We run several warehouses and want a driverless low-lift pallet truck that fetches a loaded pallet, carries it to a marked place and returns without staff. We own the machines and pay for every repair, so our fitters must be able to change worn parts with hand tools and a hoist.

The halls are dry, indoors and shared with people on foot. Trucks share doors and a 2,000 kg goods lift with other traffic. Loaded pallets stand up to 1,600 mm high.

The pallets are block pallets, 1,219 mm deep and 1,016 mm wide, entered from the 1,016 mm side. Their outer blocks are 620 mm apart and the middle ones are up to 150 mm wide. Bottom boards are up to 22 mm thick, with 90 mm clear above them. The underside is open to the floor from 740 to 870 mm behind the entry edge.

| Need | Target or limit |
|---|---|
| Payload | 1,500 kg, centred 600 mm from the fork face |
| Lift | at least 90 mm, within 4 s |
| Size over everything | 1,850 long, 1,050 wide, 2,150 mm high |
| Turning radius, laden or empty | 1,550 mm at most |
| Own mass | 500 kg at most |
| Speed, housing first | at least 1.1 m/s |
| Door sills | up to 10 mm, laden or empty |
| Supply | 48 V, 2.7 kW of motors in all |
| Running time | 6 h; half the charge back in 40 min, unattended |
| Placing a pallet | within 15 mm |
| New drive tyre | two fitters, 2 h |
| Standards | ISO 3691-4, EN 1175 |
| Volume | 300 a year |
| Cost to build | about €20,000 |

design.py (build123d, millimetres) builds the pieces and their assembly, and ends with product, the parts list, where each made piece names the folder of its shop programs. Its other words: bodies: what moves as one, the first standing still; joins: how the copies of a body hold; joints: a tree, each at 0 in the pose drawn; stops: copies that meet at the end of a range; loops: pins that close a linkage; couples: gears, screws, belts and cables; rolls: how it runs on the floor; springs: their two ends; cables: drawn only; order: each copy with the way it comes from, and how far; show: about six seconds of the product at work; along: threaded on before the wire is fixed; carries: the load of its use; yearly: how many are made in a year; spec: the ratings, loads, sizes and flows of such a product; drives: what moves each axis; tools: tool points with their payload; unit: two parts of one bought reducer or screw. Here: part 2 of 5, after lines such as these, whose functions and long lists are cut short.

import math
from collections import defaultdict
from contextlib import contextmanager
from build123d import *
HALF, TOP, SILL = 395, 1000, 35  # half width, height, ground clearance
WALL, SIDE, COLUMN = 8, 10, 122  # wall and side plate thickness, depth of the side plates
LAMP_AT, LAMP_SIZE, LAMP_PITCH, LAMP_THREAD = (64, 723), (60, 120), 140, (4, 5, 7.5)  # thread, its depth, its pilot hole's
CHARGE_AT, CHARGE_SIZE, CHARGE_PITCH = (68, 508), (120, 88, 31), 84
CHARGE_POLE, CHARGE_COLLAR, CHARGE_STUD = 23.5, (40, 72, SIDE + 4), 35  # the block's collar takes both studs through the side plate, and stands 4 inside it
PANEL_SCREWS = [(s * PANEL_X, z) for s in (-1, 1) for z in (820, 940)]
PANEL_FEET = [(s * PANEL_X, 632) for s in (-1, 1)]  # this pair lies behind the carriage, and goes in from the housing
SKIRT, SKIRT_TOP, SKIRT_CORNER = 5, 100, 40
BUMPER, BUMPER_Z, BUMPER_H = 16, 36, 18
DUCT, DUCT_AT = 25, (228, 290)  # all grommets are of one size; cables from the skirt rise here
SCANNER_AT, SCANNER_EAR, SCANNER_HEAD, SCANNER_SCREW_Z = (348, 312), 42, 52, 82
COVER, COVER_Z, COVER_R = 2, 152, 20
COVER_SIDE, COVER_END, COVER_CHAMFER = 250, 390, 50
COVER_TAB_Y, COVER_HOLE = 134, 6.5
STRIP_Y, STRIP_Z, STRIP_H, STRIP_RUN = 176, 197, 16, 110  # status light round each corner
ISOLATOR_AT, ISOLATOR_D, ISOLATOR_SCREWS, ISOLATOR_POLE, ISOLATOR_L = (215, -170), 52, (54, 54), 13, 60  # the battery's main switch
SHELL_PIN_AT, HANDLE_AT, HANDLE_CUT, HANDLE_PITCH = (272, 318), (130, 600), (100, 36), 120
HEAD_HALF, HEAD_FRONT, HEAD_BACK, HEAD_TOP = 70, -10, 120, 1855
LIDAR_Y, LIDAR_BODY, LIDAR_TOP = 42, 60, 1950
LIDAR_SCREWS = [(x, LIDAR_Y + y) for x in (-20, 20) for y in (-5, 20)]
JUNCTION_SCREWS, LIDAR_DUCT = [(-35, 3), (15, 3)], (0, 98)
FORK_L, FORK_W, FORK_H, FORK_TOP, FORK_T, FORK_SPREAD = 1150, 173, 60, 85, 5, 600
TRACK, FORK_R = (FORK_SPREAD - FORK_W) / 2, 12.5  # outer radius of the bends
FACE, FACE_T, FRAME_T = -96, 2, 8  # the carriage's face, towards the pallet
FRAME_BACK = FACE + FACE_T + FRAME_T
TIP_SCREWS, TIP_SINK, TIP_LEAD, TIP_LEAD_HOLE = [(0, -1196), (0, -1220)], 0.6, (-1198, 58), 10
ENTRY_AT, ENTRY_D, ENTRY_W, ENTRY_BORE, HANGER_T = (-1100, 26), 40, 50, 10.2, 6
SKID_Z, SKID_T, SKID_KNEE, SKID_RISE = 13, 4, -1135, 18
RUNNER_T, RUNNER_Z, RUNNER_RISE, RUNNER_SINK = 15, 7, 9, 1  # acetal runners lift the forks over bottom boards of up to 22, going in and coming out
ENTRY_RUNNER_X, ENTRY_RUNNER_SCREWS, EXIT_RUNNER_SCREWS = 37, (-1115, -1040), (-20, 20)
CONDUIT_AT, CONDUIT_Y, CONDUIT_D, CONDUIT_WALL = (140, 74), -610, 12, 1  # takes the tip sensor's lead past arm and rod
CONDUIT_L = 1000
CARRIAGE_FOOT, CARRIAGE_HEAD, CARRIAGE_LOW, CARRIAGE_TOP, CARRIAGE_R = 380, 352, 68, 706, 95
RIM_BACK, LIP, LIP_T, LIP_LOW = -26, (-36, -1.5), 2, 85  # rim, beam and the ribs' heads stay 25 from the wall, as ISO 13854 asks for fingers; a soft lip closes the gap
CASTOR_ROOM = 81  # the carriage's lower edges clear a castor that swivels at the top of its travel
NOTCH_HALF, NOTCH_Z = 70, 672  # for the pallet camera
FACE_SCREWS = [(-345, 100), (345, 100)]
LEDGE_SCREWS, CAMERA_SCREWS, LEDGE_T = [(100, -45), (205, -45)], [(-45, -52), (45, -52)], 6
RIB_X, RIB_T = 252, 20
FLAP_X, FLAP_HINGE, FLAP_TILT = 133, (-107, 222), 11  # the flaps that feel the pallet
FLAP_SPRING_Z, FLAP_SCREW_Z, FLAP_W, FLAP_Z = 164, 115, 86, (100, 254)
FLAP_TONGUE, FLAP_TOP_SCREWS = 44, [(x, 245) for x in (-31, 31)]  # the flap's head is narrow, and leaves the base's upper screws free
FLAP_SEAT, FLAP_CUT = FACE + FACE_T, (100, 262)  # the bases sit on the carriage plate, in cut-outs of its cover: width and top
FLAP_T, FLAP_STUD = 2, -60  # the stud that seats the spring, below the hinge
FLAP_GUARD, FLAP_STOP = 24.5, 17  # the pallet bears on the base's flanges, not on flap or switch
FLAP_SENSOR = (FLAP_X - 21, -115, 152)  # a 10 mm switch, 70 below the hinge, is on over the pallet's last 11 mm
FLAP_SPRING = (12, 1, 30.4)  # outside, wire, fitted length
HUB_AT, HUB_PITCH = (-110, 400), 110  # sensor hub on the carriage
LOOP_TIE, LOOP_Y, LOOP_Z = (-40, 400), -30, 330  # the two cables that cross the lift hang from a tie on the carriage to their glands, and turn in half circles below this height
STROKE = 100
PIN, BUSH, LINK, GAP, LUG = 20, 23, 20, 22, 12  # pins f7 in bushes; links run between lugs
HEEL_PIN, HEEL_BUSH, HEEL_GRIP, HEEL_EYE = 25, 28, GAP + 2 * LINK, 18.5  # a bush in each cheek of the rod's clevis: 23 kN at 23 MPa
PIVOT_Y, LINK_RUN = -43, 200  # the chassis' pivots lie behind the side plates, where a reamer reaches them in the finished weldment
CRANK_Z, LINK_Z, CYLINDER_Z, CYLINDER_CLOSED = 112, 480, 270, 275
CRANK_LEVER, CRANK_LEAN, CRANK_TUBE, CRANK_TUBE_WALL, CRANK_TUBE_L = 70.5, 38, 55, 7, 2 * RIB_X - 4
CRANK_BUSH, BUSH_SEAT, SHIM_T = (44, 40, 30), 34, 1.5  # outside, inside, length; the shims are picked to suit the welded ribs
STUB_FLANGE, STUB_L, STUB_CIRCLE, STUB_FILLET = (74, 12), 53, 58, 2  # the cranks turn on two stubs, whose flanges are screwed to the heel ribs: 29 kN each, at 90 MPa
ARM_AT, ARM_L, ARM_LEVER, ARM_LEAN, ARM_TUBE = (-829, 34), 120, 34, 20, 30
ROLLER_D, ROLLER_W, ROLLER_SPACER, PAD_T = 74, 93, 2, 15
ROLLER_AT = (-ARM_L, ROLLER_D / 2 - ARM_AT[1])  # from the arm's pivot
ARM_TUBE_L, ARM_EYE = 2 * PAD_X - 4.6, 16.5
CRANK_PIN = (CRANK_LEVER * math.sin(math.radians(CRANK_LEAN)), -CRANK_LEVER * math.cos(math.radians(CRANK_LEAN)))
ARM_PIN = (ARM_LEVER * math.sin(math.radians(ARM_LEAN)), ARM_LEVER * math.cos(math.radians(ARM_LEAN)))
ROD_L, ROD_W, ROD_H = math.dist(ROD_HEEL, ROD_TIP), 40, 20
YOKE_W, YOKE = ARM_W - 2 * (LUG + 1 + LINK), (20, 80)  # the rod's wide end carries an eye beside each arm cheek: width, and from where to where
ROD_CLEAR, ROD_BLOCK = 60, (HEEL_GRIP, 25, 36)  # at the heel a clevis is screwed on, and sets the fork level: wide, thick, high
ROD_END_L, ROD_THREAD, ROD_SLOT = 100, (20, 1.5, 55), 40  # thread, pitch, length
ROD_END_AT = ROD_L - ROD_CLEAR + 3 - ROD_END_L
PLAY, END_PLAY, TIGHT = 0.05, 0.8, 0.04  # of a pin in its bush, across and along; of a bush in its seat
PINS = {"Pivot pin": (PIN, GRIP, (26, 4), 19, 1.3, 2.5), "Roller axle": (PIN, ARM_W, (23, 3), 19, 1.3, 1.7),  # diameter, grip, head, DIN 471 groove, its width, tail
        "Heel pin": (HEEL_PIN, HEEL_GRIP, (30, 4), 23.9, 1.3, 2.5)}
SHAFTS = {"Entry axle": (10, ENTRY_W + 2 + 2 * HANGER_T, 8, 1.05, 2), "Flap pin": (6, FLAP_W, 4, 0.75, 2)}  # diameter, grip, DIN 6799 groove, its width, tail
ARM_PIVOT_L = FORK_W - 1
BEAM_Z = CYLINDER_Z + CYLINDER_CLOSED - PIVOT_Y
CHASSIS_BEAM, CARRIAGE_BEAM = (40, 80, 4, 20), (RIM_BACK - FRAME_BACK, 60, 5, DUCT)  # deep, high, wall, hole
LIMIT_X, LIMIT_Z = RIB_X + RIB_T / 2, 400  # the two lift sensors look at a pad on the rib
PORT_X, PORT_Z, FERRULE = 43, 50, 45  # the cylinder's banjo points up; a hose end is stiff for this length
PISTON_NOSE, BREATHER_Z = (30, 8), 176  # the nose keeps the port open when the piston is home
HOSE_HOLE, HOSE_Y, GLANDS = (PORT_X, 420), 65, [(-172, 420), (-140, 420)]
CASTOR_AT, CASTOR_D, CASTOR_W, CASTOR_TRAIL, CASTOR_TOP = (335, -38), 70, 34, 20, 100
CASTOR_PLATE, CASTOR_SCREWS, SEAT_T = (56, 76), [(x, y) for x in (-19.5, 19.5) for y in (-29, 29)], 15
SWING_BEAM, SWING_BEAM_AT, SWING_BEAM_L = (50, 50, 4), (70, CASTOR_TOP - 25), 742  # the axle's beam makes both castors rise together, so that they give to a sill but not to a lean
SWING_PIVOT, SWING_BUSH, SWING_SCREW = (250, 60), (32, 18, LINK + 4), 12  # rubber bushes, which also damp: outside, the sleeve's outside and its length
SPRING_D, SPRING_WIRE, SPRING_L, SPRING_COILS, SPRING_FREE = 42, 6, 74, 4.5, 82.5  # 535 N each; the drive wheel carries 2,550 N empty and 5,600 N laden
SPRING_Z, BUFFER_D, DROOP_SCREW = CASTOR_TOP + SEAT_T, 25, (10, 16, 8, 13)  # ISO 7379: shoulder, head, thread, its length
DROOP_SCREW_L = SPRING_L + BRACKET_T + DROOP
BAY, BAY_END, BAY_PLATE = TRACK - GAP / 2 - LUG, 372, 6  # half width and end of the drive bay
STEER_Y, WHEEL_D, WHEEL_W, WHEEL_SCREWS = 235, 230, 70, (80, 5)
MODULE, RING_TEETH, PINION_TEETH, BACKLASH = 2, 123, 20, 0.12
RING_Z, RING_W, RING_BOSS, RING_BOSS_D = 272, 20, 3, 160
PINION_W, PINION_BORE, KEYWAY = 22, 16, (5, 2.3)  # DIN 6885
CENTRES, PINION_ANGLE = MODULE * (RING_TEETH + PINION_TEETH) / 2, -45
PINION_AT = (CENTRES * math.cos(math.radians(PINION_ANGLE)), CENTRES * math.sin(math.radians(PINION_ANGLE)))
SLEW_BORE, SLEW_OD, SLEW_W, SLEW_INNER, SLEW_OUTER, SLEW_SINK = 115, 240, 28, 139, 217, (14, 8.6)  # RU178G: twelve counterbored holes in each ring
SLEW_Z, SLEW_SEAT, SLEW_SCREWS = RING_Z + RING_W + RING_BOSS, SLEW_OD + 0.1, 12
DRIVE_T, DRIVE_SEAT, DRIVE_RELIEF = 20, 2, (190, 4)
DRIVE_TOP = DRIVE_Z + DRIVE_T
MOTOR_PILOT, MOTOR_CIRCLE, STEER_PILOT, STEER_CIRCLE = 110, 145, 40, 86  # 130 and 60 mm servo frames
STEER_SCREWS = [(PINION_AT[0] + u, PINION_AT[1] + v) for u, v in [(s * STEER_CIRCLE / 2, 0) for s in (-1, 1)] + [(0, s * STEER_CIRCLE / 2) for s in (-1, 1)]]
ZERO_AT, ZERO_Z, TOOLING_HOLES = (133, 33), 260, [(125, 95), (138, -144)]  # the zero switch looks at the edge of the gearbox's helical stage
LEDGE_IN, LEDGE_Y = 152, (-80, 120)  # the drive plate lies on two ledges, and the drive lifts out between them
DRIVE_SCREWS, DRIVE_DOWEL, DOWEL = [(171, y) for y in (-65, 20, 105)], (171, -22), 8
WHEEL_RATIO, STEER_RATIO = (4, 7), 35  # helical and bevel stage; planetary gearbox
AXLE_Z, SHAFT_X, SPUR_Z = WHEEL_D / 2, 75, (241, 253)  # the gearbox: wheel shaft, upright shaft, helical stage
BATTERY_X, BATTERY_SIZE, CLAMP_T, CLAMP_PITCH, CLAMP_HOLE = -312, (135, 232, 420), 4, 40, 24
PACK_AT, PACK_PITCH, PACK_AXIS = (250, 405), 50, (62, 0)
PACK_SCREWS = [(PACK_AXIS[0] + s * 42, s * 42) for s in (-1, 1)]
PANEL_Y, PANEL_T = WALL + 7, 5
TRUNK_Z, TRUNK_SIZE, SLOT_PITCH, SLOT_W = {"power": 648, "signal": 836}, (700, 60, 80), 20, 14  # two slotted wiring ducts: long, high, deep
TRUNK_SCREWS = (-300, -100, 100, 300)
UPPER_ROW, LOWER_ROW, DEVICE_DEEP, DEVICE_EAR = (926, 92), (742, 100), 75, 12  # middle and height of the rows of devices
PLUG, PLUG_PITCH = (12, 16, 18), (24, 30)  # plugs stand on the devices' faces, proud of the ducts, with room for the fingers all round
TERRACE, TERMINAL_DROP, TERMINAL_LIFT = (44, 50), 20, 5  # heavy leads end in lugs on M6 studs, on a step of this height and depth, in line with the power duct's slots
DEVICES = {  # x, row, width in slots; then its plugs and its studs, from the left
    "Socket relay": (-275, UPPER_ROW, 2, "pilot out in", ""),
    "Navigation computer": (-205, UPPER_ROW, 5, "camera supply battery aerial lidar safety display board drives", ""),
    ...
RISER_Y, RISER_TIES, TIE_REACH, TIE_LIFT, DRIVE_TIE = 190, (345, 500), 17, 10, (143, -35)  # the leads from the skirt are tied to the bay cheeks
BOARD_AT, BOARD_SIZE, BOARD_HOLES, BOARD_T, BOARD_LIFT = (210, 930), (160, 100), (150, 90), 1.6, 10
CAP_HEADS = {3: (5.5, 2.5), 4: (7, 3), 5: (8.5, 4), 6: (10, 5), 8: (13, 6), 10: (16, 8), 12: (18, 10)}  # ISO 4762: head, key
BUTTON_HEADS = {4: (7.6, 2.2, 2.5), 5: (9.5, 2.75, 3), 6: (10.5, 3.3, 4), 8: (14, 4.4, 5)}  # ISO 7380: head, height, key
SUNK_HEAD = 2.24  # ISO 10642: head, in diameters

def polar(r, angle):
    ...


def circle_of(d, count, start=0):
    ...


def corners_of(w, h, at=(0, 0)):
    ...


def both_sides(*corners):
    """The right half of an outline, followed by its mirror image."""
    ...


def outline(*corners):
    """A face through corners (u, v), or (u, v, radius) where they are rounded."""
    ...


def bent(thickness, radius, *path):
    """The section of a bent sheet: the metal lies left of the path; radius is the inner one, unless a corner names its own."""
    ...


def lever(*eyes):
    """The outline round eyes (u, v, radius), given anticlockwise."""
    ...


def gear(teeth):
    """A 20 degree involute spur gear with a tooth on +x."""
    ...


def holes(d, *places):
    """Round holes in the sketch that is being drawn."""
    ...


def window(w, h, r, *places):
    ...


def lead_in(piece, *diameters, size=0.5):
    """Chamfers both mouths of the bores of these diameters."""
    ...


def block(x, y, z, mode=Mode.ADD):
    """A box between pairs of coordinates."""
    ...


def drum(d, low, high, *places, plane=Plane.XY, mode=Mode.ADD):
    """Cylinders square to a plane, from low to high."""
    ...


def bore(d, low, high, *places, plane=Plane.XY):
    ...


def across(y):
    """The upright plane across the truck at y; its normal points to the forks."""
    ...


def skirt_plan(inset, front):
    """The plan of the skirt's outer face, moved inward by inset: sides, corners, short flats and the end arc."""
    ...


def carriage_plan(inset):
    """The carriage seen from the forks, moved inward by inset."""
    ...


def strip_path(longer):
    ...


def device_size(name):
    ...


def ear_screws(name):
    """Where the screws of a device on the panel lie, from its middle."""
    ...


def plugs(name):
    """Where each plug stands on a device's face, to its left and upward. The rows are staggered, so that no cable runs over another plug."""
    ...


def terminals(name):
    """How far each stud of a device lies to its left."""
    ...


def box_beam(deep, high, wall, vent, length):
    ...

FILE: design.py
def make_entry_skid():
    y, half = ENTRY_AT[0], 64
    nose = Plane((0, SKID_KNEE, 0), (1, 0, 0), (0, *polar(1, 90 - SKID_RISE)))
    with BuildPart() as skid:
        with BuildSketch(Plane.YZ):
            add(bent(SKID_T, SKID_T, tuple(nose.from_local_coords((0, -70)))[1:], (SKID_KNEE, 0), (y + 85, 0)))
        extrude(amount=half, both=True)
        fillet(skid.edges().filter_by(Axis.Z).group_by(Axis.Y)[-1], 8)
        with BuildSketch(nose):
            with Locations((0, -45)):
                Rectangle(3 * half, 74)
            add(outline(*both_sides((half, 0), (half, -18, 30), (42, -63, 20))), mode=Mode.SUBTRACT)
        extrude(amount=2 * SKID_T, both=True, mode=Mode.SUBTRACT)
        with BuildSketch():
            with Locations((0, y)):
                RectangleRounded(ENTRY_W + 2, ENTRY_D + 3, 2)
        extrude(amount=SKID_T, mode=Mode.SUBTRACT)
        bore(4, 0, SKID_T, *both_sides(*[(ENTRY_RUNNER_X, v) for v in ENTRY_RUNNER_SCREWS]))
    return skid.part


def runner(screws, *corners):
    """Its screws go in from below, and their heads lie under the sliding face."""
    with BuildPart() as piece:
        with BuildSketch(Plane.YZ):
            add(outline(*corners))
        extrude(amount=RUNNER_T / 2, both=True)
        with Locations(*[Pos(0, y, RUNNER_Z) * Rot(180, 0, 0) for y in screws]):
            CounterSinkHole(2.25, 4.5 + RUNNER_SINK, 8, 90)
    return piece.part


def make_entry_runner():
    nose, knee, tail = -1222, -1120, -1020
    return runner(ENTRY_RUNNER_SCREWS, (nose, SKID_Z + (SKID_KNEE - nose) * math.tan(math.radians(SKID_RISE)), 4), (nose, RUNNER_Z + (knee - nose) * math.tan(math.radians(RUNNER_RISE)), 6),
                  (knee, RUNNER_Z), (tail - 10, RUNNER_Z), (tail, SKID_Z - 2), (tail, SKID_Z), (SKID_KNEE, SKID_Z))


def make_exit_runner():
    """From the arm's pivot: its toe lies under the pad and the flange's lobe, and its back bears on the pad's edge."""
    under, knee, nose = ARM_AT[1] - 20, 30, 135
    return runner(EXIT_RUNNER_SCREWS, (-38, under), (-38, under - 3), (-30, RUNNER_Z), (knee, RUNNER_Z), (nose, RUNNER_Z + (nose - knee) * math.tan(math.radians(RUNNER_RISE)), 5),
                  (nose, 36, 5), (knee, 55, 3), (knee, under))


def make_fork_conduit():
    with BuildPart() as tube:
        Cylinder(CONDUIT_D / 2, CONDUIT_L)
        Hole(CONDUIT_D / 2 - CONDUIT_WALL)
    return tube.part


def make_entry_roller():
    with BuildPart() as roller:
        Cylinder(ENTRY_D / 2, ENTRY_W)
        chamfer(roller.edges().filter_by(GeomType.CIRCLE), 1.5)
        Hole(ENTRY_BORE / 2)
    return roller.part


def make_carriage_plate():
    foot, head = carriage_plan(FACE_T + 2)
    with BuildPart() as plate:
        with BuildSketch(across(FRAME_BACK)):
            add(outline(*both_sides((FORK_SPREAD / 2, FORK_TOP, FORK_R), (FORK_SPREAD / 2, FORK_TOP - FORK_R - 1), (FORK_SPREAD / 2 + 6, FORK_TOP - FORK_R - 1), (FORK_SPREAD / 2 + 16, CASTOR_ROOM),
                                    (foot[0] - 1, CASTOR_ROOM, 3), head, (NOTCH_HALF, head[1]), (NOTCH_HALF, NOTCH_Z - LEDGE_T))))
            window(300, 100, 25, (0, 520))
            window(160, 130, 15, (20, 317))  # the cylinder's lower pin goes in through this
            holes(6, *FACE_SCREWS)
            holes(5, *both_sides((FLAP_X, FLAP_SPRING_Z), (FLAP_X, FLAP_SCREW_Z), *[(FLAP_X + x, z) for x, z in FLAP_TOP_SCREWS]))
            holes(5, (LOOP_TIE[0] - TIE_REACH, LOOP_TIE[1]))
            holes(12, *both_sides(FLAP_SENSOR[::2]))
            holes(4, *[(HUB_AT[0], HUB_AT[1] + s * HUB_PITCH / 2) for s in (-1, 1)])
        extrude(amount=FRAME_T)
    return plate.part


def make_heel_rib():
    under, top, flange = FORK_TOP - FORK_T, CARRIAGE_TOP - FACE_T - LEDGE_T, STUB_FLANGE[0] / 2
    with BuildPart() as rib:
        with BuildSketch(Plane.YZ):
            add(outline((FRAME_BACK, under), (-420, under), (-420, under - 18, 5), (-220, 27, 100), (-50, 27, 25),
                        (PIVOT_Y + flange, CRANK_Z - flange, 25), (PIVOT_Y + flange, CRANK_Z + flange, 25), (-22, CRANK_Z + flange + 25, 25),
                        (-22, LIMIT_Z - 20, 3), (-12, LIMIT_Z - 10, 3), (-12, LIMIT_Z + 10, 3), (-22, LIMIT_Z + 20, 3),  # pad for the lift sensors
                        (-22, BEAM_Z - 28, 10), (RIM_BACK, BEAM_Z - 18, 10), (RIM_BACK, BEAM_Z + CARRIAGE_BEAM[1] + 4, 10), (LIP[0] - 1, top - 25, 10), (LIP[0] - 1, top, 3), (FRAME_BACK, top)))
            holes(CRANK_BUSH[1], (PIVOT_Y, CRANK_Z))
            holes(8, *[(PIVOT_Y + u, CRANK_Z + v) for u, v in circle_of(STUB_CIRCLE, 4, 45)])
            holes(PIN + 2, (PIVOT_Y, LINK_Z), (PIVOT_Y, CYLINDER_Z + CYLINDER_CLOSED))  # the line reamer passes through these to the lugs
        extrude(amount=RIB_T / 2, both=True)
        lead_in(rib, CRANK_BUSH[1], size=STUB_FILLET)
    return rib.part


def make_carriage_beam():
    return box_beam(*CARRIAGE_BEAM, 2 * RIB_X)


def make_cover_ledge():
    with BuildPart() as ledge:
        with BuildSketch():
            add(outline((NOTCH_HALF + 15, FRAME_BACK), (RIB_X + 8, FRAME_BACK), (RIB_X + 8, LIP[0] - 1, 3), (NOTCH_HALF + 15, LIP[0] - 1, 3)))
            holes(5, *LEDGE_SCREWS)
        extrude(amount=LEDGE_T)
    return ledge.part


def make_camera_shelf():
    with BuildPart() as shelf:
        with BuildSketch():
            add(outline(*both_sides((NOTCH_HALF - 2, FACE + FACE_T), (NOTCH_HALF - 2, -40, 5))))
            holes(4, *CAMERA_SCREWS)
        extrude(amount=LEDGE_T)
    return shelf.part


def make_carriage_face():
    """Comes off over the flaps, which stay on the carriage plate."""
    gate, low, (wide, top) = FORK_SPREAD / 2 + 1, FORK_TOP + 1, FLAP_CUT
    with BuildPart() as face:
        with BuildSketch(across(FACE + FACE_T)):
            add(outline(*both_sides((FLAP_X - wide / 2, low, 3), (FLAP_X - wide / 2, top, 4), (FLAP_X + wide / 2, top, 4), (FLAP_X + wide / 2, low, 3),
                                    (gate, low, FORK_R), (gate, CARRIAGE_LOW), *carriage_plan(0), (NOTCH_HALF, CARRIAGE_TOP), (NOTCH_HALF, NOTCH_Z, 3))))
            holes(7.5, *FACE_SCREWS)
        extrude(amount=FACE_T)
    return face.part


def make_carriage_rim():
    with BuildPart() as rim:
        with BuildSketch(across(RIM_BACK)):
            add(bent(FACE_T, CARRIAGE_R - FACE_T, *[c[:2] for c in both_sides(*carriage_plan(0))]))
        extrude(amount=RIM_BACK - FACE - FACE_T)
        with BuildSketch(Plane.XY.offset(CARRIAGE_TOP)):  # the camera's notch
            add(outline(*both_sides((NOTCH_HALF, FACE), (NOTCH_HALF, -60, 12))))
        extrude(amount=-FACE_T, mode=Mode.SUBTRACT)
        with BuildSketch(Plane.YZ):  # its rear corners rise over the castors
            add(outline((-78, CARRIAGE_LOW - 3), (-52, CASTOR_ROOM, 10), (0, CASTOR_ROOM), (0, CARRIAGE_LOW - 3)))
        extrude(amount=HALF, both=True, mode=Mode.SUBTRACT)
        bore(COVER_HOLE, NOTCH_Z, CARRIAGE_TOP, *both_sides(*LEDGE_SCREWS))
    return rim.part


def make_flap_base():
    y, z = FLAP_HINGE[0] - FLAP_SEAT, FLAP_HINGE[1]
    with BuildPart() as base:
        with BuildSketch(Plane.XY.offset(FLAP_Z[0])):
            add(bent(FLAP_T, 1, *both_sides((FLAP_W / 2, -FLAP_GUARD), (FLAP_W / 2, 0))))
        extrude(amount=FLAP_Z[1] - FLAP_Z[0])
        bore(6.2, -FLAP_W, FLAP_W, (y, z), plane=Plane.YZ)
        bore(5.5, 0, 2, (0, FLAP_SPRING_Z), (0, FLAP_SCREW_Z), *FLAP_TOP_SCREWS, plane=Plane.XZ)
        bore(13, 0, 2, *both_sides((FLAP_X - FLAP_SENSOR[0], FLAP_SENSOR[2])), plane=Plane.XZ)
    return base.part


def flap(side):
    """Hangs from its hinge on the origin; the heels of its ears stop on the base, swung out and pressed home."""
    half, heel, tilt = FLAP_W / 2 - 3, FLAP_SEAT - FLAP_T - FLAP_HINGE[0], math.radians(FLAP_TILT)
    edge = half - 3
    with BuildPart() as piece:
        with BuildSketch(Plane.XY.offset(-30)):
            add(bent(FLAP_T, 1, *both_sides((-half, heel), (-half, -11))))
        extrude(amount=42)
        with BuildSketch(Plane.YZ):
            add(outline((heel, heel * math.tan(tilt / 2)), ((heel - 13 * math.sin(tilt)) / math.cos(tilt), 13), (heel + 1, 13), (heel + 1, heel * math.tan(tilt / 2))))
        extrude(amount=half, both=True, mode=Mode.SUBTRACT)
        with BuildSketch(across(-9)):
            add(outline(*[(side * c[0], *c[1:]) for c in [(-edge, -30), (edge, -30), (edge, -73, 2), (edge - 11, -73, 2), (edge - 11, -93, 2), (edge, -93, 2), (edge, -119, 3),
                                                         (27 - edge, -119, 3), (27 - edge, -147, 3), (-edge, -147, 3)]]))
            add(outline(*both_sides((FLAP_TONGUE / 2, 0), (FLAP_TONGUE / 2, FLAP_Z[1] - FLAP_HINGE[1], 4))))
        extrude(amount=FLAP_T)
        bore(6.2, -half, half, plane=Plane.YZ)
        bore(4, 9, 11, (0, FLAP_STUD), plane=Plane.XZ)
    return piece.part


def make_right_flap():
    return flap(1)


def make_left_flap():
    return flap(-1)


# ================================================================ Lift linkage
def make_crank():
    """A bell crank; its throat clears the castors' beam."""
    eye, shoulder = (LINK_RUN, STROKE / 2), (0, 14, 32)
    with BuildPart() as crank:
        with BuildSketch(Plane.YZ) as arms:
            add(lever(shoulder, (0, 0, 38), (*CRANK_PIN, 24)))
            add(lever(shoulder, (*eye, 22)))
            fillet(arms.vertices().sort_by_distance((38, -10, 0))[0], 20)
            holes(CRANK_TUBE + 0.4, (0, 0))
            holes(HEEL_PIN, CRANK_PIN)
            holes(BUSH, eye)
        extrude(amount=LINK / 2, both=True)
        lead_in(crank, BUSH, HEEL_PIN)
    return crank.part


def make_crank_tube():
    half, seat = CRANK_TUBE_L / 2, CRANK_BUSH[0] / 2
    with BuildPart() as tube:
        with BuildSketch():  # each seat has a lead-in, and ends in the drill's cone
            add(outline(*both_sides((half, CRANK_TUBE / 2), (half, seat + 0.5), (half - 0.5, seat), (half - BUSH_SEAT, seat), (half - BUSH_SEAT - 0.85, CRANK_TUBE / 2 - CRANK_TUBE_WALL))))
        revolve(axis=Axis.X)
    return tube.part


def make_crank_stub():
    """Its flange bears on z = 0."""
    (flange, thick), r = STUB_FLANGE, (CRANK_BUSH[1] - PLAY) / 2
    with BuildPart() as stub:
        with BuildSketch(Plane.XZ):
            add(outline((0, thick), (flange / 2 - 0.5, thick), (flange / 2, thick - 0.5), (flange / 2, 0), (r, 0, STUB_FILLET), (r, 0.8 - STUB_L), (r - 0.8, -STUB_L), (0, -STUB_L)))
        revolve(axis=Axis.Z)
        bore(9, 0, thick, *circle_of(STUB_CIRCLE, 4, 45))
    return stub.part


def make_guide_link():
    eye = (LINK_RUN, STROKE / 2)
    with BuildPart() as link:
        with BuildSketch(Plane.YZ):
            add(lever((0, 0, 20), (*eye, 20)))
            holes(BUSH, (0, 0), eye)
        extrude(amount=LINK / 2, both=True)
        lead_in(link, BUSH)
    return link.part


def make_push_rod():
    """From the arm's pin towards the heel; the threaded end is welded into its slot."""
    end = ROD_END_AT + ROD_SLOT
    with BuildPart() as rod:
        with BuildSketch():
            add(outline(*both_sides((YOKE_W / 2, YOKE[0]), (YOKE_W / 2, YOKE[1] + 10, 30), (ROD_W / 2, YOKE[1] + 50, 30), (ROD_W / 2, end, 3), (ROD_THREAD[0] / 2, end), (ROD_THREAD[0] / 2, ROD_END_AT))))
        extrude(amount=ROD_H / 2, both=True)
    return rod.part


def make_rod_eye():
    with BuildPart() as eye:
        with BuildSketch(Plane.YZ):
            add(outline((0, -ROD_H / 2), (YOKE[1], -ROD_H / 2, 3), (YOKE[1], ROD_H / 2, 3), (0, ROD_H / 2)))
            Circle(ARM_EYE)
            holes(BUSH, (0, 0))
        extrude(amount=LINK / 2, both=True)
        lead_in(eye, BUSH)
    return eye.part


def make_rod_end():
    with BuildPart() as end:
        drum(ROD_THREAD[0], 0, ROD_END_L)
        chamfer(end.edges().group_by(Axis.Z)[-1], 1.2)
    return end.part


def make_rod_block():
    wide, thick, high = ROD_BLOCK
    with BuildPart() as piece:
        with BuildSketch():
            RectangleRounded(wide, high, 3)
            holes(ROD_THREAD[0], (0, 0))
        extrude(amount=thick)
    return piece.part


def make_rod_cheek():
    with BuildPart() as cheek:
        with BuildSketch(Plane.YZ):
            Rectangle(ROD_CLEAR, ROD_BLOCK[2] - 10, align=(Align.MIN, Align.CENTER))
            Circle(HEEL_EYE)
            holes(HEEL_BUSH, (0, 0))
        extrude(amount=LINK / 2, both=True)
        lead_in(cheek, HEEL_BUSH)
    return cheek.part


def make_arm_cheek():
    """A bell crank: the rod pushes on the plate that carries the roller, so no weld passes the load."""
    with BuildPart() as cheek:
        with BuildSketch(Plane.YZ):
            add(lever((0, 0, 21), (*ARM_PIN, ARM_EYE), (*ROLLER_AT, 19)))
            holes(ARM_TUBE + 0.3, (0, 0))
            holes(PIN, ROLLER_AT, ARM_PIN)
        extrude(amount=LUG / 2, both=True)
        lead_in(cheek, PIN)
    return cheek.part


def make_arm_tube():
    with BuildPart() as tube:
        Cylinder(ARM_TUBE / 2, ARM_TUBE_L)
        Hole(PIN / 2)
        chamfer(tube.edges().filter_by(GeomType.CIRCLE), 0.5)
        bore(6, -ARM_TUBE, ARM_TUBE, plane=Plane.YZ)
    return tube.part


def make_arm_pivot():
    with BuildPart() as pin:
        Cylinder((PIN - PLAY) / 2, ARM_PIVOT_L)
        chamfer(pin.edges().filter_by(GeomType.CIRCLE), 1)
        bore(6, -PIN, PIN, plane=Plane.YZ)
    return pin.part


def headed_pin(d, grip, head, groove, slot, tail):
    """The head stands on z = 0; a clip's groove begins just past the grip."""
    start = grip + END_PLAY
    with BuildPart() as pin:
        with BuildSketch(Plane.XZ):
            r, end = (d - PLAY) / 2, start + slot + tail
            add(outline((0, head[1]), (head[0] / 2 - 0.5, head[1]), (head[0] / 2, head[1] - 0.5), (head[0] / 2, 0), (r, 0, 0.5), (r, -start), (groove / 2, -start),
                        (groove / 2, -start - slot), (r, -start - slot), (r, 0.8 - end), (r - 0.8, -end), (0, -end)))
        revolve(axis=Axis.Z)
    return pin.part


def grooved_shaft(d, grip, groove, slot, tail):
    """A clip's groove lies just past each end of the grip."""
    r, start = d / 2, (grip + END_PLAY) / 2
    end = start + slot + tail
    upper = [(0, end), (r - 0.8, end), (r, end - 0.8), (r, start + slot), (groove / 2, start + slot), (groove / 2, start), (r, start)]
    with BuildPart() as shaft:
        with BuildSketch(Plane.XZ):
            add(outline(*upper, *[(x, -z) for x, z in reversed(upper)]))
        revolve(axis=Axis.Z)
    return shaft.part


def make_pivot_pin():
    return headed_pin(*PINS["Pivot pin"])


def make_heel_pin():
    return headed_pin(*PINS["Heel pin"])


def make_roller_axle():
    """The same pin joins the push rod to the arm."""
    return headed_pin(*PINS["Roller axle"])


def make_entry_axle():
    return grooved_shaft(*SHAFTS["Entry axle"])


def make_flap_pin():
    return grooved_shaft(*SHAFTS["Flap pin"])


def make_roller_spacer():
    with BuildPart() as spacer:
        drum(27, 0, ROLLER_SPACER)
        Hole(PIN / 2 + 0.15)
    return spacer.part


# ================================================================ Steered drive and castor axle
def make_drive_plate():
    """The steering axis is z; the slewing bearing seats in the underside, and the motors stand on top."""
    with BuildPart() as plate:
        with BuildSketch():
            edge = BAY - 4.5
            add(outline(*both_sides((156, -158, 10), (156, LEDGE_Y[0] - 32, 20), (edge, LEDGE_Y[0] - 2, 10), (edge, LEDGE_Y[1] + 10, 10))))
            holes(11, *both_sides(*DRIVE_SCREWS))
            holes(DOWEL + 0.2, *both_sides(DRIVE_DOWEL))
            holes(MOTOR_PILOT, (0, 0))
            holes(STEER_PILOT, PINION_AT)
            holes(8, *circle_of(SLEW_OUTER, SLEW_SCREWS, 15), *circle_of(MOTOR_CIRCLE, 4, 45))
            holes(SLEW_SINK[0], *circle_of(SLEW_INNER, SLEW_SCREWS))  # the inner ring's screws go in through these
            holes(5, *STEER_SCREWS, DRIVE_TIE)
            holes(12, ZERO_AT)
            holes(6.6, *both_sides(*TOOLING_HOLES))  # for holding it on the mill
        extrude(amount=DRIVE_T)
        bore(SLEW_SEAT, 0, DRIVE_SEAT)
        bore(DRIVE_RELIEF[0], 0, DRIVE_RELIEF[1])
    return plate.part


def make_castor_beam():
    return box_beam(*SWING_BEAM, 0, SWING_BEAM_L)


def make_castor_arm():
    """From its pivot forward, round the beam."""
    deep, high, wall = SWING_BEAM
    beam = tuple(Vector(SWING_BEAM_AT) - Vector(SWING_PIVOT))[:2]
    (front, rear), (low, top) = [[middle + s * (size / 2 + 10) for s in (-1, 1)] for middle, size in zip(beam, (deep, high))]
    with BuildPart() as arm:
        with BuildSketch(Plane.YZ):
            add(outline((front, low, 15), (rear, low), (25, -25, 24), (25, 25, 24), (rear, top, 15), (front, top, 15)))
            window(deep + 0.4, high + 0.4, 2 * wall + 0.2, beam)
            holes(SWING_BUSH[0], (0, 0))
        extrude(amount=LINK / 2, both=True)
        lead_in(arm, SWING_BUSH[0])
    return arm.part


def make_castor_seat():
    """Reaches from the beam through the wall; the castor is screwed under it, and the spring stands on it."""
    wide, long = CASTOR_PLATE
    with BuildPart() as seat:
        with BuildSketch():
            add(outline(*both_sides((wide / 2, -long / 2, 6), (wide / 2, SWING_BEAM_AT[0] + SWING_BEAM[0] / 2 - CASTOR_AT[1], 3))))
            holes(9, *CASTOR_SCREWS)
            holes(DROOP_SCREW[2], (0, 0))
        extrude(amount=SEAT_T)
    return seat.part


def coil(d, wire, length):
    with BuildPart() as spring:
        drum(d, 0, length)
        Hole(d / 2 - wire)
    return spring.part


def make_castor_spring():
    return coil(SPRING_D, SPRING_WIRE, SPRING_L)


def make_flap_spring():
    return coil(*FLAP_SPRING)


def make_steering_gear():
    with BuildPart() as ring:
        drum(RING_BOSS_D, 0, RING_W + RING_BOSS)  # the boss bears on the inner ring only
        Hole(SLEW_BORE / 2)
        lead_in(ring, SLEW_BORE)
        with PolarLocations(SLEW_INNER / 2, SLEW_SCREWS, -PINION_ANGLE):
            Hole(4.5)
        extrude(Face(gear(RING_TEETH).outer_wire(), [Wire.make_circle(RING_BOSS_D / 2 - 2)]), amount=RING_W, dir=(0, 0, 1))
        fillet([e for e in ring.edges().filter_by(GeomType.CIRCLE) if e.is_closed and abs(e.arc_center.Z - RING_W) < 0.01], 0.5)
    return ring.part


def make_steering_pinion():
    with BuildPart() as pinion:
        extrude(gear(PINION_TEETH), amount=PINION_W, dir=(0, 0, 1))
        Hole(PINION_BORE / 2)
        lead_in(pinion, PINION_BORE)
        block((0, PINION_BORE / 2 + KEYWAY[1]), (-KEYWAY[0] / 2, KEYWAY[0] / 2), (0, PINION_W), Mode.SUBTRACT)
    return pinion.part


# ================================================================ Electrics
def make_battery_clamp():
    with BuildPart() as clamp:
        with BuildSketch(Plane.YZ):
            add(bent(CLAMP_T, CLAMP_T, (0, CLAMP_HOLE + 12), (0, 0), (CLAMP_HOLE + 12, 0)))
        extrude(amount=CLAMP_PITCH / 2 + 12, both=True)
        bore(6.6, 0, CLAMP_T, *[(s * CLAMP_PITCH / 2, CLAMP_HOLE) for s in (-1, 1)])
        bore(6.6, -CLAMP_T, 0, *[(s * CLAMP_PITCH / 2, CLAMP_HOLE) for s in (-1, 1)], plane=Plane.XZ)
    return clamp.part


def make_electrical_panel():
    with BuildPart() as panel:
        with BuildSketch(across(PANEL_Y + PANEL_T)):
            add(outline(*both_sides((352, 612, 5), (352, 988, 5))))
            holes(5, *PANEL_SCREWS)
            holes(5.5, *PANEL_FEET)
            holes(4, *[(x + u, z + v) for name, (x, (z, _), *_) in DEVICES.items() for u, v in ear_screws(name)], *[(x, z) for x in TRUNK_SCREWS for z in TRUNK_Z.values()])
            holes(3, *corners_of(*BOARD_HOLES, BOARD_AT))
        extrude(amount=PANEL_T)
    return panel.part


def make_io_board():
    with BuildPart() as board:
        with BuildSketch():
            Rectangle(*BOARD_SIZE)
            holes(3.2, *corners_of(*BOARD_HOLES))
        extrude(amount=BOARD_T)
    return board.part

# ================================================================ Bought: standard parts
def key_socket(key, top, deep):
    with BuildPart() as socket:
        with BuildSketch(Plane.XY.offset(top)):
            RegularPolygon(key / 2, 6, major_radius=False)
        extrude(amount=-deep)
    return socket.part


def make_cap_screw(d, length):
    head, key = CAP_HEADS[d]
    with BuildPart() as screw:
        drum(d, -length, 0)
        drum(head, 0, d)
        add(key_socket(key, d, 0.55 * d), mode=Mode.SUBTRACT)
    return screw.part


def make_button_screw(d, length):
    head, high, key = BUTTON_HEADS[d]
    with BuildPart() as screw:
        with BuildSketch(Plane.XZ):
            add(outline((0, -length), (d / 2, -length), (d / 2, 0), (head / 2, 0), (head / 2, 0.15 * high), (0.39 * head, 0.68 * high), (0.22 * head, high), (0, high)))
        revolve(axis=Axis.Z)
        add(key_socket(key, high, 0.6 * high), mode=Mode.SUBTRACT)
    return screw.part


def make_countersunk_screw(d, length, key):
    r, head = d / 2, SUNK_HEAD * d / 2
    with BuildPart() as screw:
        with BuildSketch(Plane.XZ):
            add(outline((0, -length), (r, -length), (r, r - head), (head, 0), (0, 0)))
        revolve(axis=Axis.Z)
        add(key_socket(key, 0, 0.44 * d), mode=Mode.SUBTRACT)
    return screw.part


def make_droop_screw():
    """Its shoulder stands on z = 0."""
    shoulder, head, thread, length = DROOP_SCREW
    with BuildPart() as screw:
        drum(thread, -length, 0)
        drum(shoulder, 0, DROOP_SCREW_L)
        drum(head, DROOP_SCREW_L, DROOP_SCREW_L + 7)
        add(key_socket(5, DROOP_SCREW_L + 7, 4.2), mode=Mode.SUBTRACT)
    return screw.part


def make_ring(outside, inside, length):
    """Washers, spacers, plain bushes and bearing rings, standing on z = 0."""
    with BuildPart() as ring:
        drum(outside, 0, length)
        Hole(inside / 2)
    return ring.part


def make_nut(d, flats, high):
    with BuildPart() as nut:
        with BuildSketch():
            RegularPolygon(flats / 2, 6, major_radius=False)
            holes(d, (0, 0))
        extrude(amount=high)
    return nut.part


def make_heel_bush():
    with BuildPart() as bush:
        add(make_ring(HEEL_BUSH + TIGHT, HEEL_PIN, LINK))
        lead_in(bush, HEEL_PIN)
    return bush.part


def make_flanged_bush(outside, inside, length, flange):
    """Its flange bears on z = 0."""
    with BuildPart() as bush:
        drum(outside + TIGHT, -length, 0)
        drum(flange, 0, 1.5)
        Hole(inside / 2)
    return bush.part


def make_cable_bush():
    """Its flange bears on z = 0; its ribs are squeezed in the hole."""
    with BuildPart() as bush:
        drum(DUCT - 0.2, -14, 0)
        for z in (-3, -6, -9, -12):
            drum(DUCT + 1, z, z + 1)
        drum(DUCT + 4, 0, 1.5)
        Hole(10.5)
    return bush.part


def make_lead_bush():
    """Its flange bears on z = 0; its ribs are squeezed in the hole."""
    with BuildPart() as bush:
        drum(TIP_LEAD_HOLE - 0.2, -HANGER_T - 1, 0)
        for z in (-2.5, -5):
            drum(TIP_LEAD_HOLE + 0.6, z, z + 1)
        drum(TIP_LEAD_HOLE + 3, 0, 1.5)
        Hole(3)
    return bush.part


def make_gland():
    with BuildPart() as gland:
        add(make_nut(8, 19, 3.5))
        drum(16, -8, 0)
        drum(15.2, 3.5, 5.5)
        drum(21.2, 5.5, 25)
        fillet(gland.edges().group_by(Axis.Z)[-1], 4)
        Hole(4)
    return gland.part


def make_e_clip(groove, outside, thickness):
    with BuildPart() as clip:
        with BuildSketch():
            Circle(outside / 2)
            holes(groove, (0, 0))
            Rectangle(0.83 * groove, outside, align=(Align.CENTER, Align.MAX), mode=Mode.SUBTRACT)
        extrude(amount=thickness)
    return clip.part


def make_round(d, length):
    with BuildPart() as pin:
        drum(d, 0, length)
    return pin.part


def make_eye_bolt():
    with BuildPart() as bolt:
        drum(20, -30, 0)
        drum(40, 0, 6)
        with Locations((0, 0, 6)):
            Cone(19.6, 4.5, 8, align=(Align.CENTER, Align.CENTER, Align.MIN))
        with Locations(Location((0, 0, 35), (90, 0, 0))):
            Torus(28, 8)
    return bolt.part


def make_standoff():
    with BuildPart() as post:
        add(make_nut(3, 5.5, BOARD_LIFT))
        drum(3, 0, 3)
        drum(3, -6, 0)
    return post.part


# ================================================================ Bought: wheels
def tyre(outside, inside, width, edge):
    with BuildPart() as tread:
        Cylinder(outside / 2, width)
        fillet(tread.edges().filter_by(GeomType.CIRCLE), edge)
        Hole(inside / 2)
    return tread.part


def make_roller_core():
    with BuildPart() as core:
        Cylinder(29, ROLLER_W)
        Hole(21)
        for s in (-1, 1):
            bore(47 - 0.015, s * (ROLLER_W / 2 - 14), s * ROLLER_W / 2)  # N7 seat of a 6204 bearing
    return core.part


def make_drive_rim():
    with BuildPart() as rim:
        Cylinder(92, WHEEL_W)
        bore(166, -WHEEL_W / 2, -2)
        bore(166, 10, WHEEL_W / 2)
        Hole(25)
        with PolarLocations(WHEEL_SCREWS[0] / 2, WHEEL_SCREWS[1]):
            Hole(5.5)
    return rim.part


def make_castor_plate():
    with BuildPart() as plate:
        with BuildSketch(Plane.XY.offset(CASTOR_TOP - 10)):
            RectangleRounded(*CASTOR_PLATE, 6)
            holes(8, *CASTOR_SCREWS)
        extrude(amount=10)
        drum(CASTOR_PLATE[0] - 2, 80.2, 90)  # ball race
        drum(16, 75, 81)  # king pin
        drum(24, 73, 75)
    return plate.part


def make_castor_fork():
    axle, leg = (-CASTOR_TRAIL, CASTOR_D / 2), CASTOR_W / 2 + 2
    with BuildPart() as fork:
        with BuildSketch(Plane.YZ):
            add(lever((*axle, 17), (12, 74, 5), (-16, 74, 5)))
        extrude(amount=leg + 3, both=True)
        block((-leg, leg), (-60, 60), (0, 75.2), Mode.SUBTRACT)
        drum(CASTOR_PLATE[0], 75.2, 80)
        bore(16.2, 70, 80)
        drum(10, -leg - 3, leg + 3, axle, plane=Plane.YZ)
        for s in (-1, 1):  # head and nut of the axle bolt
            with BuildSketch(Plane.YZ.offset(s * (leg + 3))):
                with Locations(axle):
                    RegularPolygon(7, 6, major_radius=False)
            extrude(amount=s * 5)
    return fork.part


def make_castor_hub():
    with BuildPart() as hub:
        Cylinder(24, CASTOR_W - 4)
        Cylinder(10, CASTOR_W + 3.6)
        Hole(5.05)
    return hub.part


# ================================================================ Bought: steered drive
def make_gearbox_case():
    axle = (0, AXLE_Z)
    with BuildPart() as case:
        drum(160, 236, RING_Z)
        drum(SLEW_BORE - 0.04, RING_Z, 318)
        drum(134, 236, 258, (SHAFT_X, 0))
        block((42, 110), (-42, 42), (AXLE_Z, 236))
        drum(148, 42, 110, axle, plane=Plane.YZ)
        drum(80, 26, 42, axle, plane=Plane.YZ)
        bore(132, 50, 87, axle, plane=Plane.YZ)  # oil bath
        bore(52, 26, 30, axle, plane=Plane.YZ)
        bore(62, 30, 105, axle, plane=Plane.YZ)
        bore(40, 160, 241, (SHAFT_X, 0))
        bore(123, SPUR_Z[0] - 1, SPUR_Z[1] + 1, (SHAFT_X, 0))
        bore(62, SPUR_Z[0] - 1, 298)
        bore(80, 298, 314)
        bore(51, 314, 318)
        bore(8, RING_Z - 15, RING_Z, *circle_of(SLEW_INNER, SLEW_SCREWS))
    return case.part


def jaws(inner, outer, start):
    """Four jaws of the input's coupling."""
    with BuildPart() as set_of:
        with Locations((0, 0, 302)):
            with PolarLocations((inner + outer) / 4, 4, start):
                Box((outer - inner) / 2, 7, 28)
    return set_of.part


def make_gearbox_input():
    """Its upper end is the cup of an elastic jaw coupling, which takes up the motor's offset."""
    with BuildPart() as shaft:
        drum(2 * SHAFT_X / (1 + WHEEL_RATIO[0]) - 0.4, *SPUR_Z)  # helical pinion at its pitch circle
        drum(34.94, SPUR_Z[1], 275)
        drum(56, 274.1, 297.9)
        drum(49.94, 297.9, 317)
        bore(43, 285, 317)
        add(jaws(36, 44, 45))
    return shaft.part


def make_coupling_hub():
    with BuildPart() as hub:
        drum(34, 288, 316)
        add(jaws(32, 40, 0))
        bore(22, 288, 316)
        block((0, 13.8), (-3, 3), (288, 316), Mode.SUBTRACT)
    return hub.part


def make_coupling_spider():
    with BuildPart() as spider:
        drum(43, 288, 316)
        bore(34, 288, 316)
        add([jaws(32, 40, 0), jaws(36, 44, 45)], mode=Mode.SUBTRACT)
    return spider.part


def make_gearbox_upright():
    with BuildPart() as shaft:
        drum(2 * SHAFT_X * WHEEL_RATIO[0] / (1 + WHEEL_RATIO[0]) - 0.4, *SPUR_Z)
        drum(16.94, AXLE_Z + 63, SPUR_Z[0])
        drum(22, 202.1, 221.9)
        with Locations((0, 0, AXLE_Z + 42)):  # bevel pinion at its pitch cone
            Cone(5.7, 8.7, 21, align=(Align.CENTER, Align.CENTER, Align.MIN))
    return shaft.part


def make_gearbox_output():
    """Along z, from the wheel's middle."""
    with BuildPart() as shaft:
        with BuildSketch(Plane.XZ):
            add(outline((0, -2), (24.98, -2), (24.98, 10), (55, 10), (55, 25), (17.47, 25), (17.47, 48.1), (22, 48.1), (22, 54), (63, 54), (63, SHAFT_X - 9),
                        (42, SHAFT_X - 6), (42, 62), (22, 62), (22, 86.9), (17.47, 86.9), (17.47, 104), (0, 104)))
        revolve(axis=Axis.Z)
        bore(10, 10, 25, *circle_of(*WHEEL_SCREWS))
    return shaft.part


def make_slewing_ring(outer):
    pitch, roller, mid = 89, 8, SLEW_W / 2
    track = [(pitch + 0.25, 0), (pitch + 0.25, mid - roller), (pitch + 0.25 + roller, mid), (pitch + 0.25, mid + roller), (pitch + 0.25, SLEW_W)]
    with BuildPart() as ring:
        with BuildSketch(Plane.XZ):
            if outer:
                add(outline(*track, (SLEW_OD / 2, SLEW_W), (SLEW_OD / 2, 0)))
            else:  # the crossed rollers are a ridge on this ring
                add(outline(*[(r - 0.3, z) for r, z in track], (SLEW_BORE / 2, SLEW_W), (SLEW_BORE / 2, 0)))
        revolve(axis=Axis.Z)
        screws = circle_of(SLEW_OUTER, SLEW_SCREWS, 15) if outer else circle_of(SLEW_INNER, SLEW_SCREWS)
        bore(9, 0, SLEW_W, *screws)
        bore(SLEW_SINK[0], *((0, SLEW_SINK[1]) if outer else (SLEW_W - SLEW_SINK[1], SLEW_W)), *screws)
    return ring.part


def make_traction_motor_case():
    with BuildPart() as case:
        with BuildSketch():
            RectangleRounded(130, 130, 14)
        extrude(amount=170)
        bore(26, 12, 170, *circle_of(MOTOR_CIRCLE + 6, 4, 45))
        bore(9, 0, 12, *circle_of(MOTOR_CIRCLE, 4, 45))
        drum(MOTOR_PILOT - 0.04, -5, 0)
        bore(116, 22, 150)
        bore(52, 2, 165)
        bore(26, -5, 170)
        block((-12, 48), (-85, -65), (122, 158))  # terminal box of the three phases
        drum(22, 65, 85, (-30, 140), plane=Plane.XZ)  # feedback socket
    return case.part


def make_traction_rotor():
    with BuildPart() as rotor:
        drum(22, -53, 0)
        block((0, 13.5), (-3, 3), (-50, -26))  # key
        drum(24.96, 0, 168)
        drum(32, 17.1, 149.9)
        drum(68, 35, 137)
        drum(14, 168, 232)
    return rotor.part


def make_brake_body():
    with BuildPart() as brake:
        drum(103, 170, 213)
        drum(12, 48, 60, (0, 192), plane=Plane.XZ)  # its own socket
        block((-6, 6), (48, 57), (185, 200))
        drum(8, 200, 255, (0, 56))  # hand release
        bore(82, 170, 179)
        bore(30, 170, 213)
    return brake.part


def make_encoder(d, low, high):
    with BuildPart() as cap:
        drum(d, low, high)
        fillet(cap.edges().group_by(Axis.Z)[-1], 3)
        drum(12, 0, d / 2 + 8, (0, low + 13), plane=Plane.XZ)  # socket of the safety channel
        bore(d - 8, low, high - 4)
    return cap.part


def make_steering_gearbox():
    with BuildPart() as case:
        drum(100, 0, 8)
        drum(60, 8, 80)
        drum(STEER_PILOT - 0.04, -42, 0)
        bore(20.06, -42, 20)
        bore(52, 20, 74)
        bore(12, 74, 80)
        bore(5.5, 0, 8, *circle_of(STEER_CIRCLE, 4))
    return case.part


def make_steering_output():
    seat = RING_Z - 1 + PINION_W - DRIVE_TOP
    with BuildPart() as shaft:
        drum(48, 20.1, 66)  # planet carrier
        drum(20, seat, 21)
        drum(PINION_BORE - 0.02, seat - PINION_W + 1, seat)
        block((0, PINION_BORE / 2 + 2), (-2.5, 2.5), (seat - PINION_W + 3, seat - 2))  # key
        bore(6, seat - PINION_W, seat - 4)
        bore(11, 44, 66)
    return shaft.part


def make_steering_motor_case():
    with BuildPart() as case:
        with BuildSketch(Plane.XY.offset(80)):
            RectangleRounded(60, 60, 8)
        extrude(amount=105)
        bore(52, 92, 172)
        bore(10.06, 80, 185)
        for x in (-14, 14):
            drum(16, 30, 44, (x, 160), plane=Plane.XZ)
    return case.part


def make_steering_rotor():
    with BuildPart() as rotor:
        drum(10, 46, 200)  # its end is the sun wheel
        drum(28, 92.1, 171.9)
    return rotor.part


# ================================================================ Bought: lift
def cylinder_eye(z, way):
    with BuildPart() as eye:
        drum(40, -LINK / 2, LINK / 2, (0, z), plane=Plane.YZ)
        block((-LINK / 2, LINK / 2), (-16, 16), (z, z + way * 34))
        bore(PIN + 0.06, -LINK, LINK, (0, z), plane=Plane.YZ)
    return eye.part


def make_cylinder_barrel():
    with BuildPart() as barrel:
        add(cylinder_eye(0, 1))
        drum(50, 34, 232)
        drum(21, 15, 33, (0, PORT_Z), (0, BREATHER_Z), plane=Plane.YZ)
        drum(22, 33, PORT_X + 10, (0, PORT_Z), plane=Plane.YZ)  # G 1/4 banjo with burst valve
        drum(13, PORT_Z, PORT_Z + FERRULE, (PORT_X, 0))
        drum(15, 33, 41, (0, BREATHER_Z), plane=Plane.YZ)  # breather
        bore(40, 46, 78 + STROKE)
        bore(25.1, 78, 232)
        bore(6, 0, PORT_X + 3, (0, PORT_Z), plane=Plane.YZ)
        bore(5, PORT_Z, PORT_Z + FERRULE, (PORT_X, 0))
        bore(3, 0, 41, (0, BREATHER_Z), plane=Plane.YZ)
    return barrel.part


def make_cylinder_rod():
    with BuildPart() as rod:
        drum(PISTON_NOSE[0], 46, 46 + PISTON_NOSE[1])
        drum(39.9, 46 + PISTON_NOSE[1], 78)
        drum(25, 78, CYLINDER_CLOSED - 32)
        add(cylinder_eye(CYLINDER_CLOSED, -1))
    return rod.part


def make_pack_manifold():
    """The power pack hangs by the face x = 0 of its valve block."""
    with BuildPart() as manifold:
        block((0, 116), (-50, 50), (-30, 30))
        drum(50, -95, -30, PACK_AXIS)  # gear pump
        drum(14, -185, -95, PACK_AXIS)  # suction pipe
        port = (PACK_AXIS[0], HOSE_HOLE[1] - PACK_AT[1])
        drum(19, 50, 62, port, plane=Plane.XZ)  # pressure port, with the hose's end
        drum(13, 62, 62 + FERRULE, port, plane=Plane.XZ)
        drum(20, -68, -50, (40, 0), plane=Plane.XZ)  # relief valve
        bore(20, 96, 116, plane=Plane.YZ)  # cavity of the lowering valve
        bore(6, -30, 30, *PACK_SCREWS)
        bore(10, 0, 22, *[(s * PACK_PITCH / 2, 0) for s in (-1, 1)], plane=Plane.YZ)
    return manifold.part


def make_pack_tank():
    with BuildPart() as tank:
        drum(98, -200, -30, PACK_AXIS)
        fillet(tank.edges().group_by(Axis.Z)[0], 10)
        block((12, 112), (-50, 50), (-38, -30))
        bore(6.6, -38, -30, *PACK_SCREWS)
        bore(92, -194, -30, PACK_AXIS)
        drum(24, 108, 124, (0, -55), plane=Plane.YZ)  # filler and breather
    return tank.part


def make_pack_motor():
    with BuildPart() as motor:
        drum(96, 30, 190, PACK_AXIS)
        fillet(motor.edges().group_by(Axis.Z)[-1], 8)
        block((12, 112), (-50, 50), (30, 38))
        bore(6.6, 30, 38, *PACK_SCREWS)
        block((30, 86), (-60, -35), (152, 176))  # terminals
    return motor.part


def make_pack_valve():
    with BuildPart() as valve:
        drum(20, 98, 116, plane=Plane.YZ)
        drum(36, 116, 160, plane=Plane.YZ)
        drum(14, 160, 172, plane=Plane.YZ)  # knob for lowering by hand
        block((126, 152), (-13, 13), (14, 36))  # DIN 43650 plug
    return valve.part


# ================================================================ Bought: supply, controls and sensors
def make_battery():
    w, deep, high = BATTERY_SIZE
    with BuildPart() as pack:
        with BuildSketch():
            add(outline(*both_sides((w / 2, 0, 5), (w / 2, deep, 5))))
        extrude(amount=high)
        pair = [(s * CLAMP_PITCH / 2, CLAMP_HOLE) for s in (-1, 1)]
        bore(6, high - 12, high, *pair)
        bore(6, -deep, 12 - deep, *pair, plane=Plane.XZ)
        block((12, 67), (110, 140), (high, high + 22))  # two-pole plug
        drum(14, high, high + 14, (-28, 76))  # management board's CAN socket
    return pack.part


def make_device(name):
    """A cased unit that stands on z = 0. Its latching, coded plugs and the nuts and cable lugs on its studs are drawn with it"""
    (w, h), (step_high, step_deep), studs = device_size(name), TERRACE, terminals(name).values()
    with BuildPart() as device:
        with BuildSketch():
            RectangleRounded(w, h + 2 * DEVICE_EAR, 3)
            holes(4.5, *ear_screws(name))
        extrude(amount=3)
        block((-w / 2, w / 2), (-h / 2, h / 2), (0, DEVICE_DEEP))
        with Locations(*[(*p, DEVICE_DEEP) for p in plugs(name).values()]):
            Box(*PLUG, align=(Align.CENTER, Align.CENTER, Align.MIN))
        for u in studs:  # each in a pocket of its own, whose walls part it from the next
            block((u - 8, u + 8), (-h / 2, step_high - h / 2), (step_deep, DEVICE_DEEP), Mode.SUBTRACT)
            block((u - 6, u + 6), (-h / 2 + 10, 6 - TERMINAL_DROP), (step_deep, step_deep + 2))
            drum(11, h / 2 - 18, h / 2, (u, step_deep + TERMINAL_LIFT), plane=Plane.XZ)
            with BuildSketch(Plane.XY.offset(step_deep + 2)):
                with Locations((u, -TERMINAL_DROP)):
                    RegularPolygon(5, 6, major_radius=False)
            extrude(amount=7)
            drum(6, step_deep, step_deep + 12, (u, -TERMINAL_DROP))
    return device.part


def make_isolator_body():
    """Its flange stands on z = 0; the leads' lugs are drawn with it, in their boots"""
    with BuildPart() as body:
        with BuildSketch():
            RectangleRounded(ISOLATOR_SCREWS[0] + 14, ISOLATOR_SCREWS[1] + 14, 8)
        extrude(amount=12)
        drum(ISOLATOR_D, -30, 0)
        drum(20, -ISOLATOR_L, -30, *both_sides((ISOLATOR_POLE, 0)))
        bore(4, 0, 9, *corners_of(*ISOLATOR_SCREWS))
        add(make_isolator_knob(), mode=Mode.SUBTRACT)
    return body.part


def make_isolator_knob():
    with BuildPart() as knob:
        drum(18, -10, -6)  # the spindle's collar keeps it in the body
        drum(12, -6, 12)
        drum(46, 12, 18)
        with BuildSketch(Plane.XY.offset(18)):
            SlotOverall(46, 12)
        extrude(amount=14)
        bore(7, -6, 6, (12, 25), plane=Plane.XZ)  # for a padlock
    return knob.part


def make_wiring_duct():
    """Stands on z = 0; the cables are pushed in past its hooked fingers."""
    long, high, deep = TRUNK_SIZE
    with BuildPart() as duct:
        with BuildSketch(Plane.YZ):
            add(outline(*both_sides((high / 2, 0), (high / 2, deep), (8, deep), (8, deep - 2), (high / 2 - 2, deep - 2), (high / 2 - 2, 2))))
        extrude(amount=long / 2, both=True)
        with BuildSketch(Plane.XY.offset(5)):
            with GridLocations(SLOT_PITCH, 1, long // SLOT_PITCH, 1):
                Rectangle(SLOT_W, high)
        extrude(amount=deep, mode=Mode.SUBTRACT)
        bore(4.5, 0, 2, *[(x, 0) for x in TRUNK_SCREWS])
        bore(10, 0, 2, *[(x, z - TRUNK_Z["power"]) for x, z in PANEL_FEET])
    return duct.part


def make_cable_tie():
    """A tie on its saddle, drawn before it is pulled tight"""
    with BuildPart() as tie:
        block((-TIE_REACH, 7), (-6, 6), (0, 2))
        drum(2 * TIE_LIFT - 1, -2.5, 2.5, (-TIE_REACH, TIE_LIFT), plane=Plane.XZ)
        bore(2 * TIE_LIFT - 4, -2.5, 2.5, (-TIE_REACH, TIE_LIFT), plane=Plane.XZ)
        bore(5.3, 0, 2)
    return tie.part


def make_handle():
    """Its flange bears on z = 0, behind the cut-out."""
    w, h = HANDLE_CUT
    with BuildPart() as handle:
        with BuildSketch():
            RectangleRounded(HANDLE_PITCH + 14, h + 16, 6)
            holes(4, *both_sides((HANDLE_PITCH / 2, 0)))
        extrude(amount=-6)
        block((-w / 2 - 2, w / 2 + 2), (-h / 2 - 2, h / 2 + 2), (-28, 0))
        with BuildSketch():
            RectangleRounded(w, h, 6)
        extrude(amount=-26, mode=Mode.SUBTRACT)
    return handle.part


def make_carriage_lip():
    foot, head = carriage_plan(0)
    start = (foot[0] + (head[0] - foot[0]) * (LIP_LOW - foot[1]) / (head[1] - foot[1]), LIP_LOW)
    with BuildPart() as lip:
        with BuildSketch(across(LIP[1])):
            add(bent(LIP_T, CARRIAGE_R, *reversed(both_sides(start, head[:2]))))
        extrude(amount=LIP[1] - LIP[0])
    return lip.part


def make_lidar_body():
    with BuildPart() as body:
        with BuildSketch():
            RectangleRounded(LIDAR_BODY, LIDAR_BODY, 4)
        extrude(amount=48)
        block((-38, 38), (-LIDAR_BODY / 2, LIDAR_BODY / 2), (0, 6))  # foot
        drum(13, LIDAR_BODY / 2, LIDAR_BODY / 2 + 11, (-14, 20), plane=Plane.YZ)  # capped service socket
        bore(4, 0, 9, *[(x, y - LIDAR_Y) for x, y in LIDAR_SCREWS])
        drum(12, -LIDAR_BODY / 2 - 8, -LIDAR_BODY / 2, (0, 22), plane=Plane.XZ)
    return body.part


def make_lidar_head():
    with BuildPart() as head:
        drum(42, 48, LIDAR_TOP - HEAD_TOP)
        fillet(head.edges().group_by(Axis.Z)[-1], 4)
    return head.part


def make_junction_box():
    with BuildPart() as box:
        block((-48, 28), (-7, 23), (-30, 0))
        fillet(box.edges().filter_by(Axis.Z), 3)
        bore(4, -9, 0, *JUNCTION_SCREWS)
        drum(4, 7, 8, (-10, -14), plane=Plane.XZ)  # status light
    return box.part


SCANNER_BOSSES = [Plane(Vector(way) * (HALF - SKIRT - SCANNER_AT[0]) + (0, 0, SCANNER_SCREW_Z + SKIRT - SKIRT_TOP), z_dir=way) for way in ((1, 0, 0), (0, 1, 0))]


def make_scanner_body():
    """Hangs under z = 0 by ears towards -x and -y; one of its two bosses is screwed to the skirt."""
    ears = [(-SCANNER_EAR, 0), (0, -SCANNER_EAR)]
    with BuildPart() as body:
        with BuildSketch():
            RectangleRounded(64, 64, 10)
        extrude(amount=-58)
        with BuildSketch():
            add([lever((0, 0, 12), (*ear, 8)) for ear in ears])
            holes(5.5, *ears)
        extrude(amount=-5)
        for plane in SCANNER_BOSSES:
            drum(12, -12, 0, plane=plane)
            bore(5, -10, 0, plane=plane)
    return body.part


def make_scanner_head():
    with BuildPart() as head:
        Cone(SCANNER_HEAD / 2 - 4, SCANNER_HEAD / 2, 29, align=(Align.CENTER, Align.CENTER, Align.MIN))
        drum(SCANNER_HEAD, 29, 35)
    return head.part


def make_bumper():
    with BuildPart() as edge:
        with BuildSketch():
            add(skirt_plan(-BUMPER, COLUMN - 8))
            add(skirt_plan(0, 0), mode=Mode.SUBTRACT)
        extrude(amount=BUMPER_H)
        rims = [e for f in edge.faces().filter_by(Plane.XY) for e in f.edges() if e.length > 3 and skirt_plan(0, 0).distance_to(Vector((e @ 0.5).X, (e @ 0.5).Y)) > BUMPER - 1]
        fillet(rims, 6)
    return edge.part


def make_light_strip():
    outward = [(1, 0), (1, math.tan(math.radians(COVER_CHAMFER / 2))), polar(1, COVER_CHAMFER)]
    with BuildPart() as strip:
        lens = [(x + 1.5 * n[0], y + 1.5 * n[1]) for (x, y), n in zip(strip_path(0), outward)]
        back = [(x - COVER * n[0], y - COVER * n[1]) for (x, y), n in zip(strip_path(6), outward)]
        extrude(bent(1.5 + COVER, COVER_R - COVER, *lens), amount=STRIP_H / 2, both=True)
        extrude(bent(5, COVER_R - COVER - 5, *back), amount=STRIP_H / 2 + 5, both=True)
    return strip.part


def make_side_lamp():
    """Its flange bears on z = 0, and its dark lens fills the window."""
    with BuildPart() as lamp:
        with BuildSketch():
            RectangleRounded(LAMP_SIZE[0] - 1, LAMP_SIZE[1] - 1, 4)
        extrude(amount=SIDE - 2)
        with BuildSketch():
            RectangleRounded(LAMP_SIZE[0] + 6, LAMP_PITCH + 14, 5)
            holes(4.5, (0, -LAMP_PITCH / 2), (0, LAMP_PITCH / 2))
        extrude(amount=-4)
        block((-25, 25), (-55, 55), (-18, -4))
    return lamp.part


def make_charge_block():
    w, h, deep = CHARGE_SIZE
    with BuildPart() as body:
        with BuildSketch():
            RectangleRounded(w, h, 12)
        extrude(amount=deep)
        chamfer(body.edges().group_by(Axis.Z)[-1], 2)
        with BuildSketch():
            RectangleRounded(*CHARGE_COLLAR[:2], 10)
        extrude(amount=-CHARGE_COLLAR[2])
        with Locations(*[(s * CHARGE_PITCH / 2, 0, deep) for s in (-1, 1)]):
            CounterBoreHole(3.3, 5.5, 10)
        for s in (-1, 1):
            block((-50, 50), (s * 11, s * 36), (deep - 5, deep), Mode.SUBTRACT)
        bore(8, -CHARGE_COLLAR[2], deep, (0, -CHARGE_POLE), (0, CHARGE_POLE))
    return body.part


def make_charge_contact():
    deep = CHARGE_SIZE[2]
    with BuildPart() as contact:
        block((-50, 50), (-12.5, 12.5), (deep - 5, deep + 1))
        drum(8, -CHARGE_STUD, deep)  # stud for the cable lug
        for x in (-38, 0, 38):  # sunk heads of its three screws
            bore(8, deep + 0.5, deep + 1, (x, 0))
            add(Pos(x, 0) * key_socket(3, deep + 0.5, 2), mode=Mode.SUBTRACT)
    return contact.part
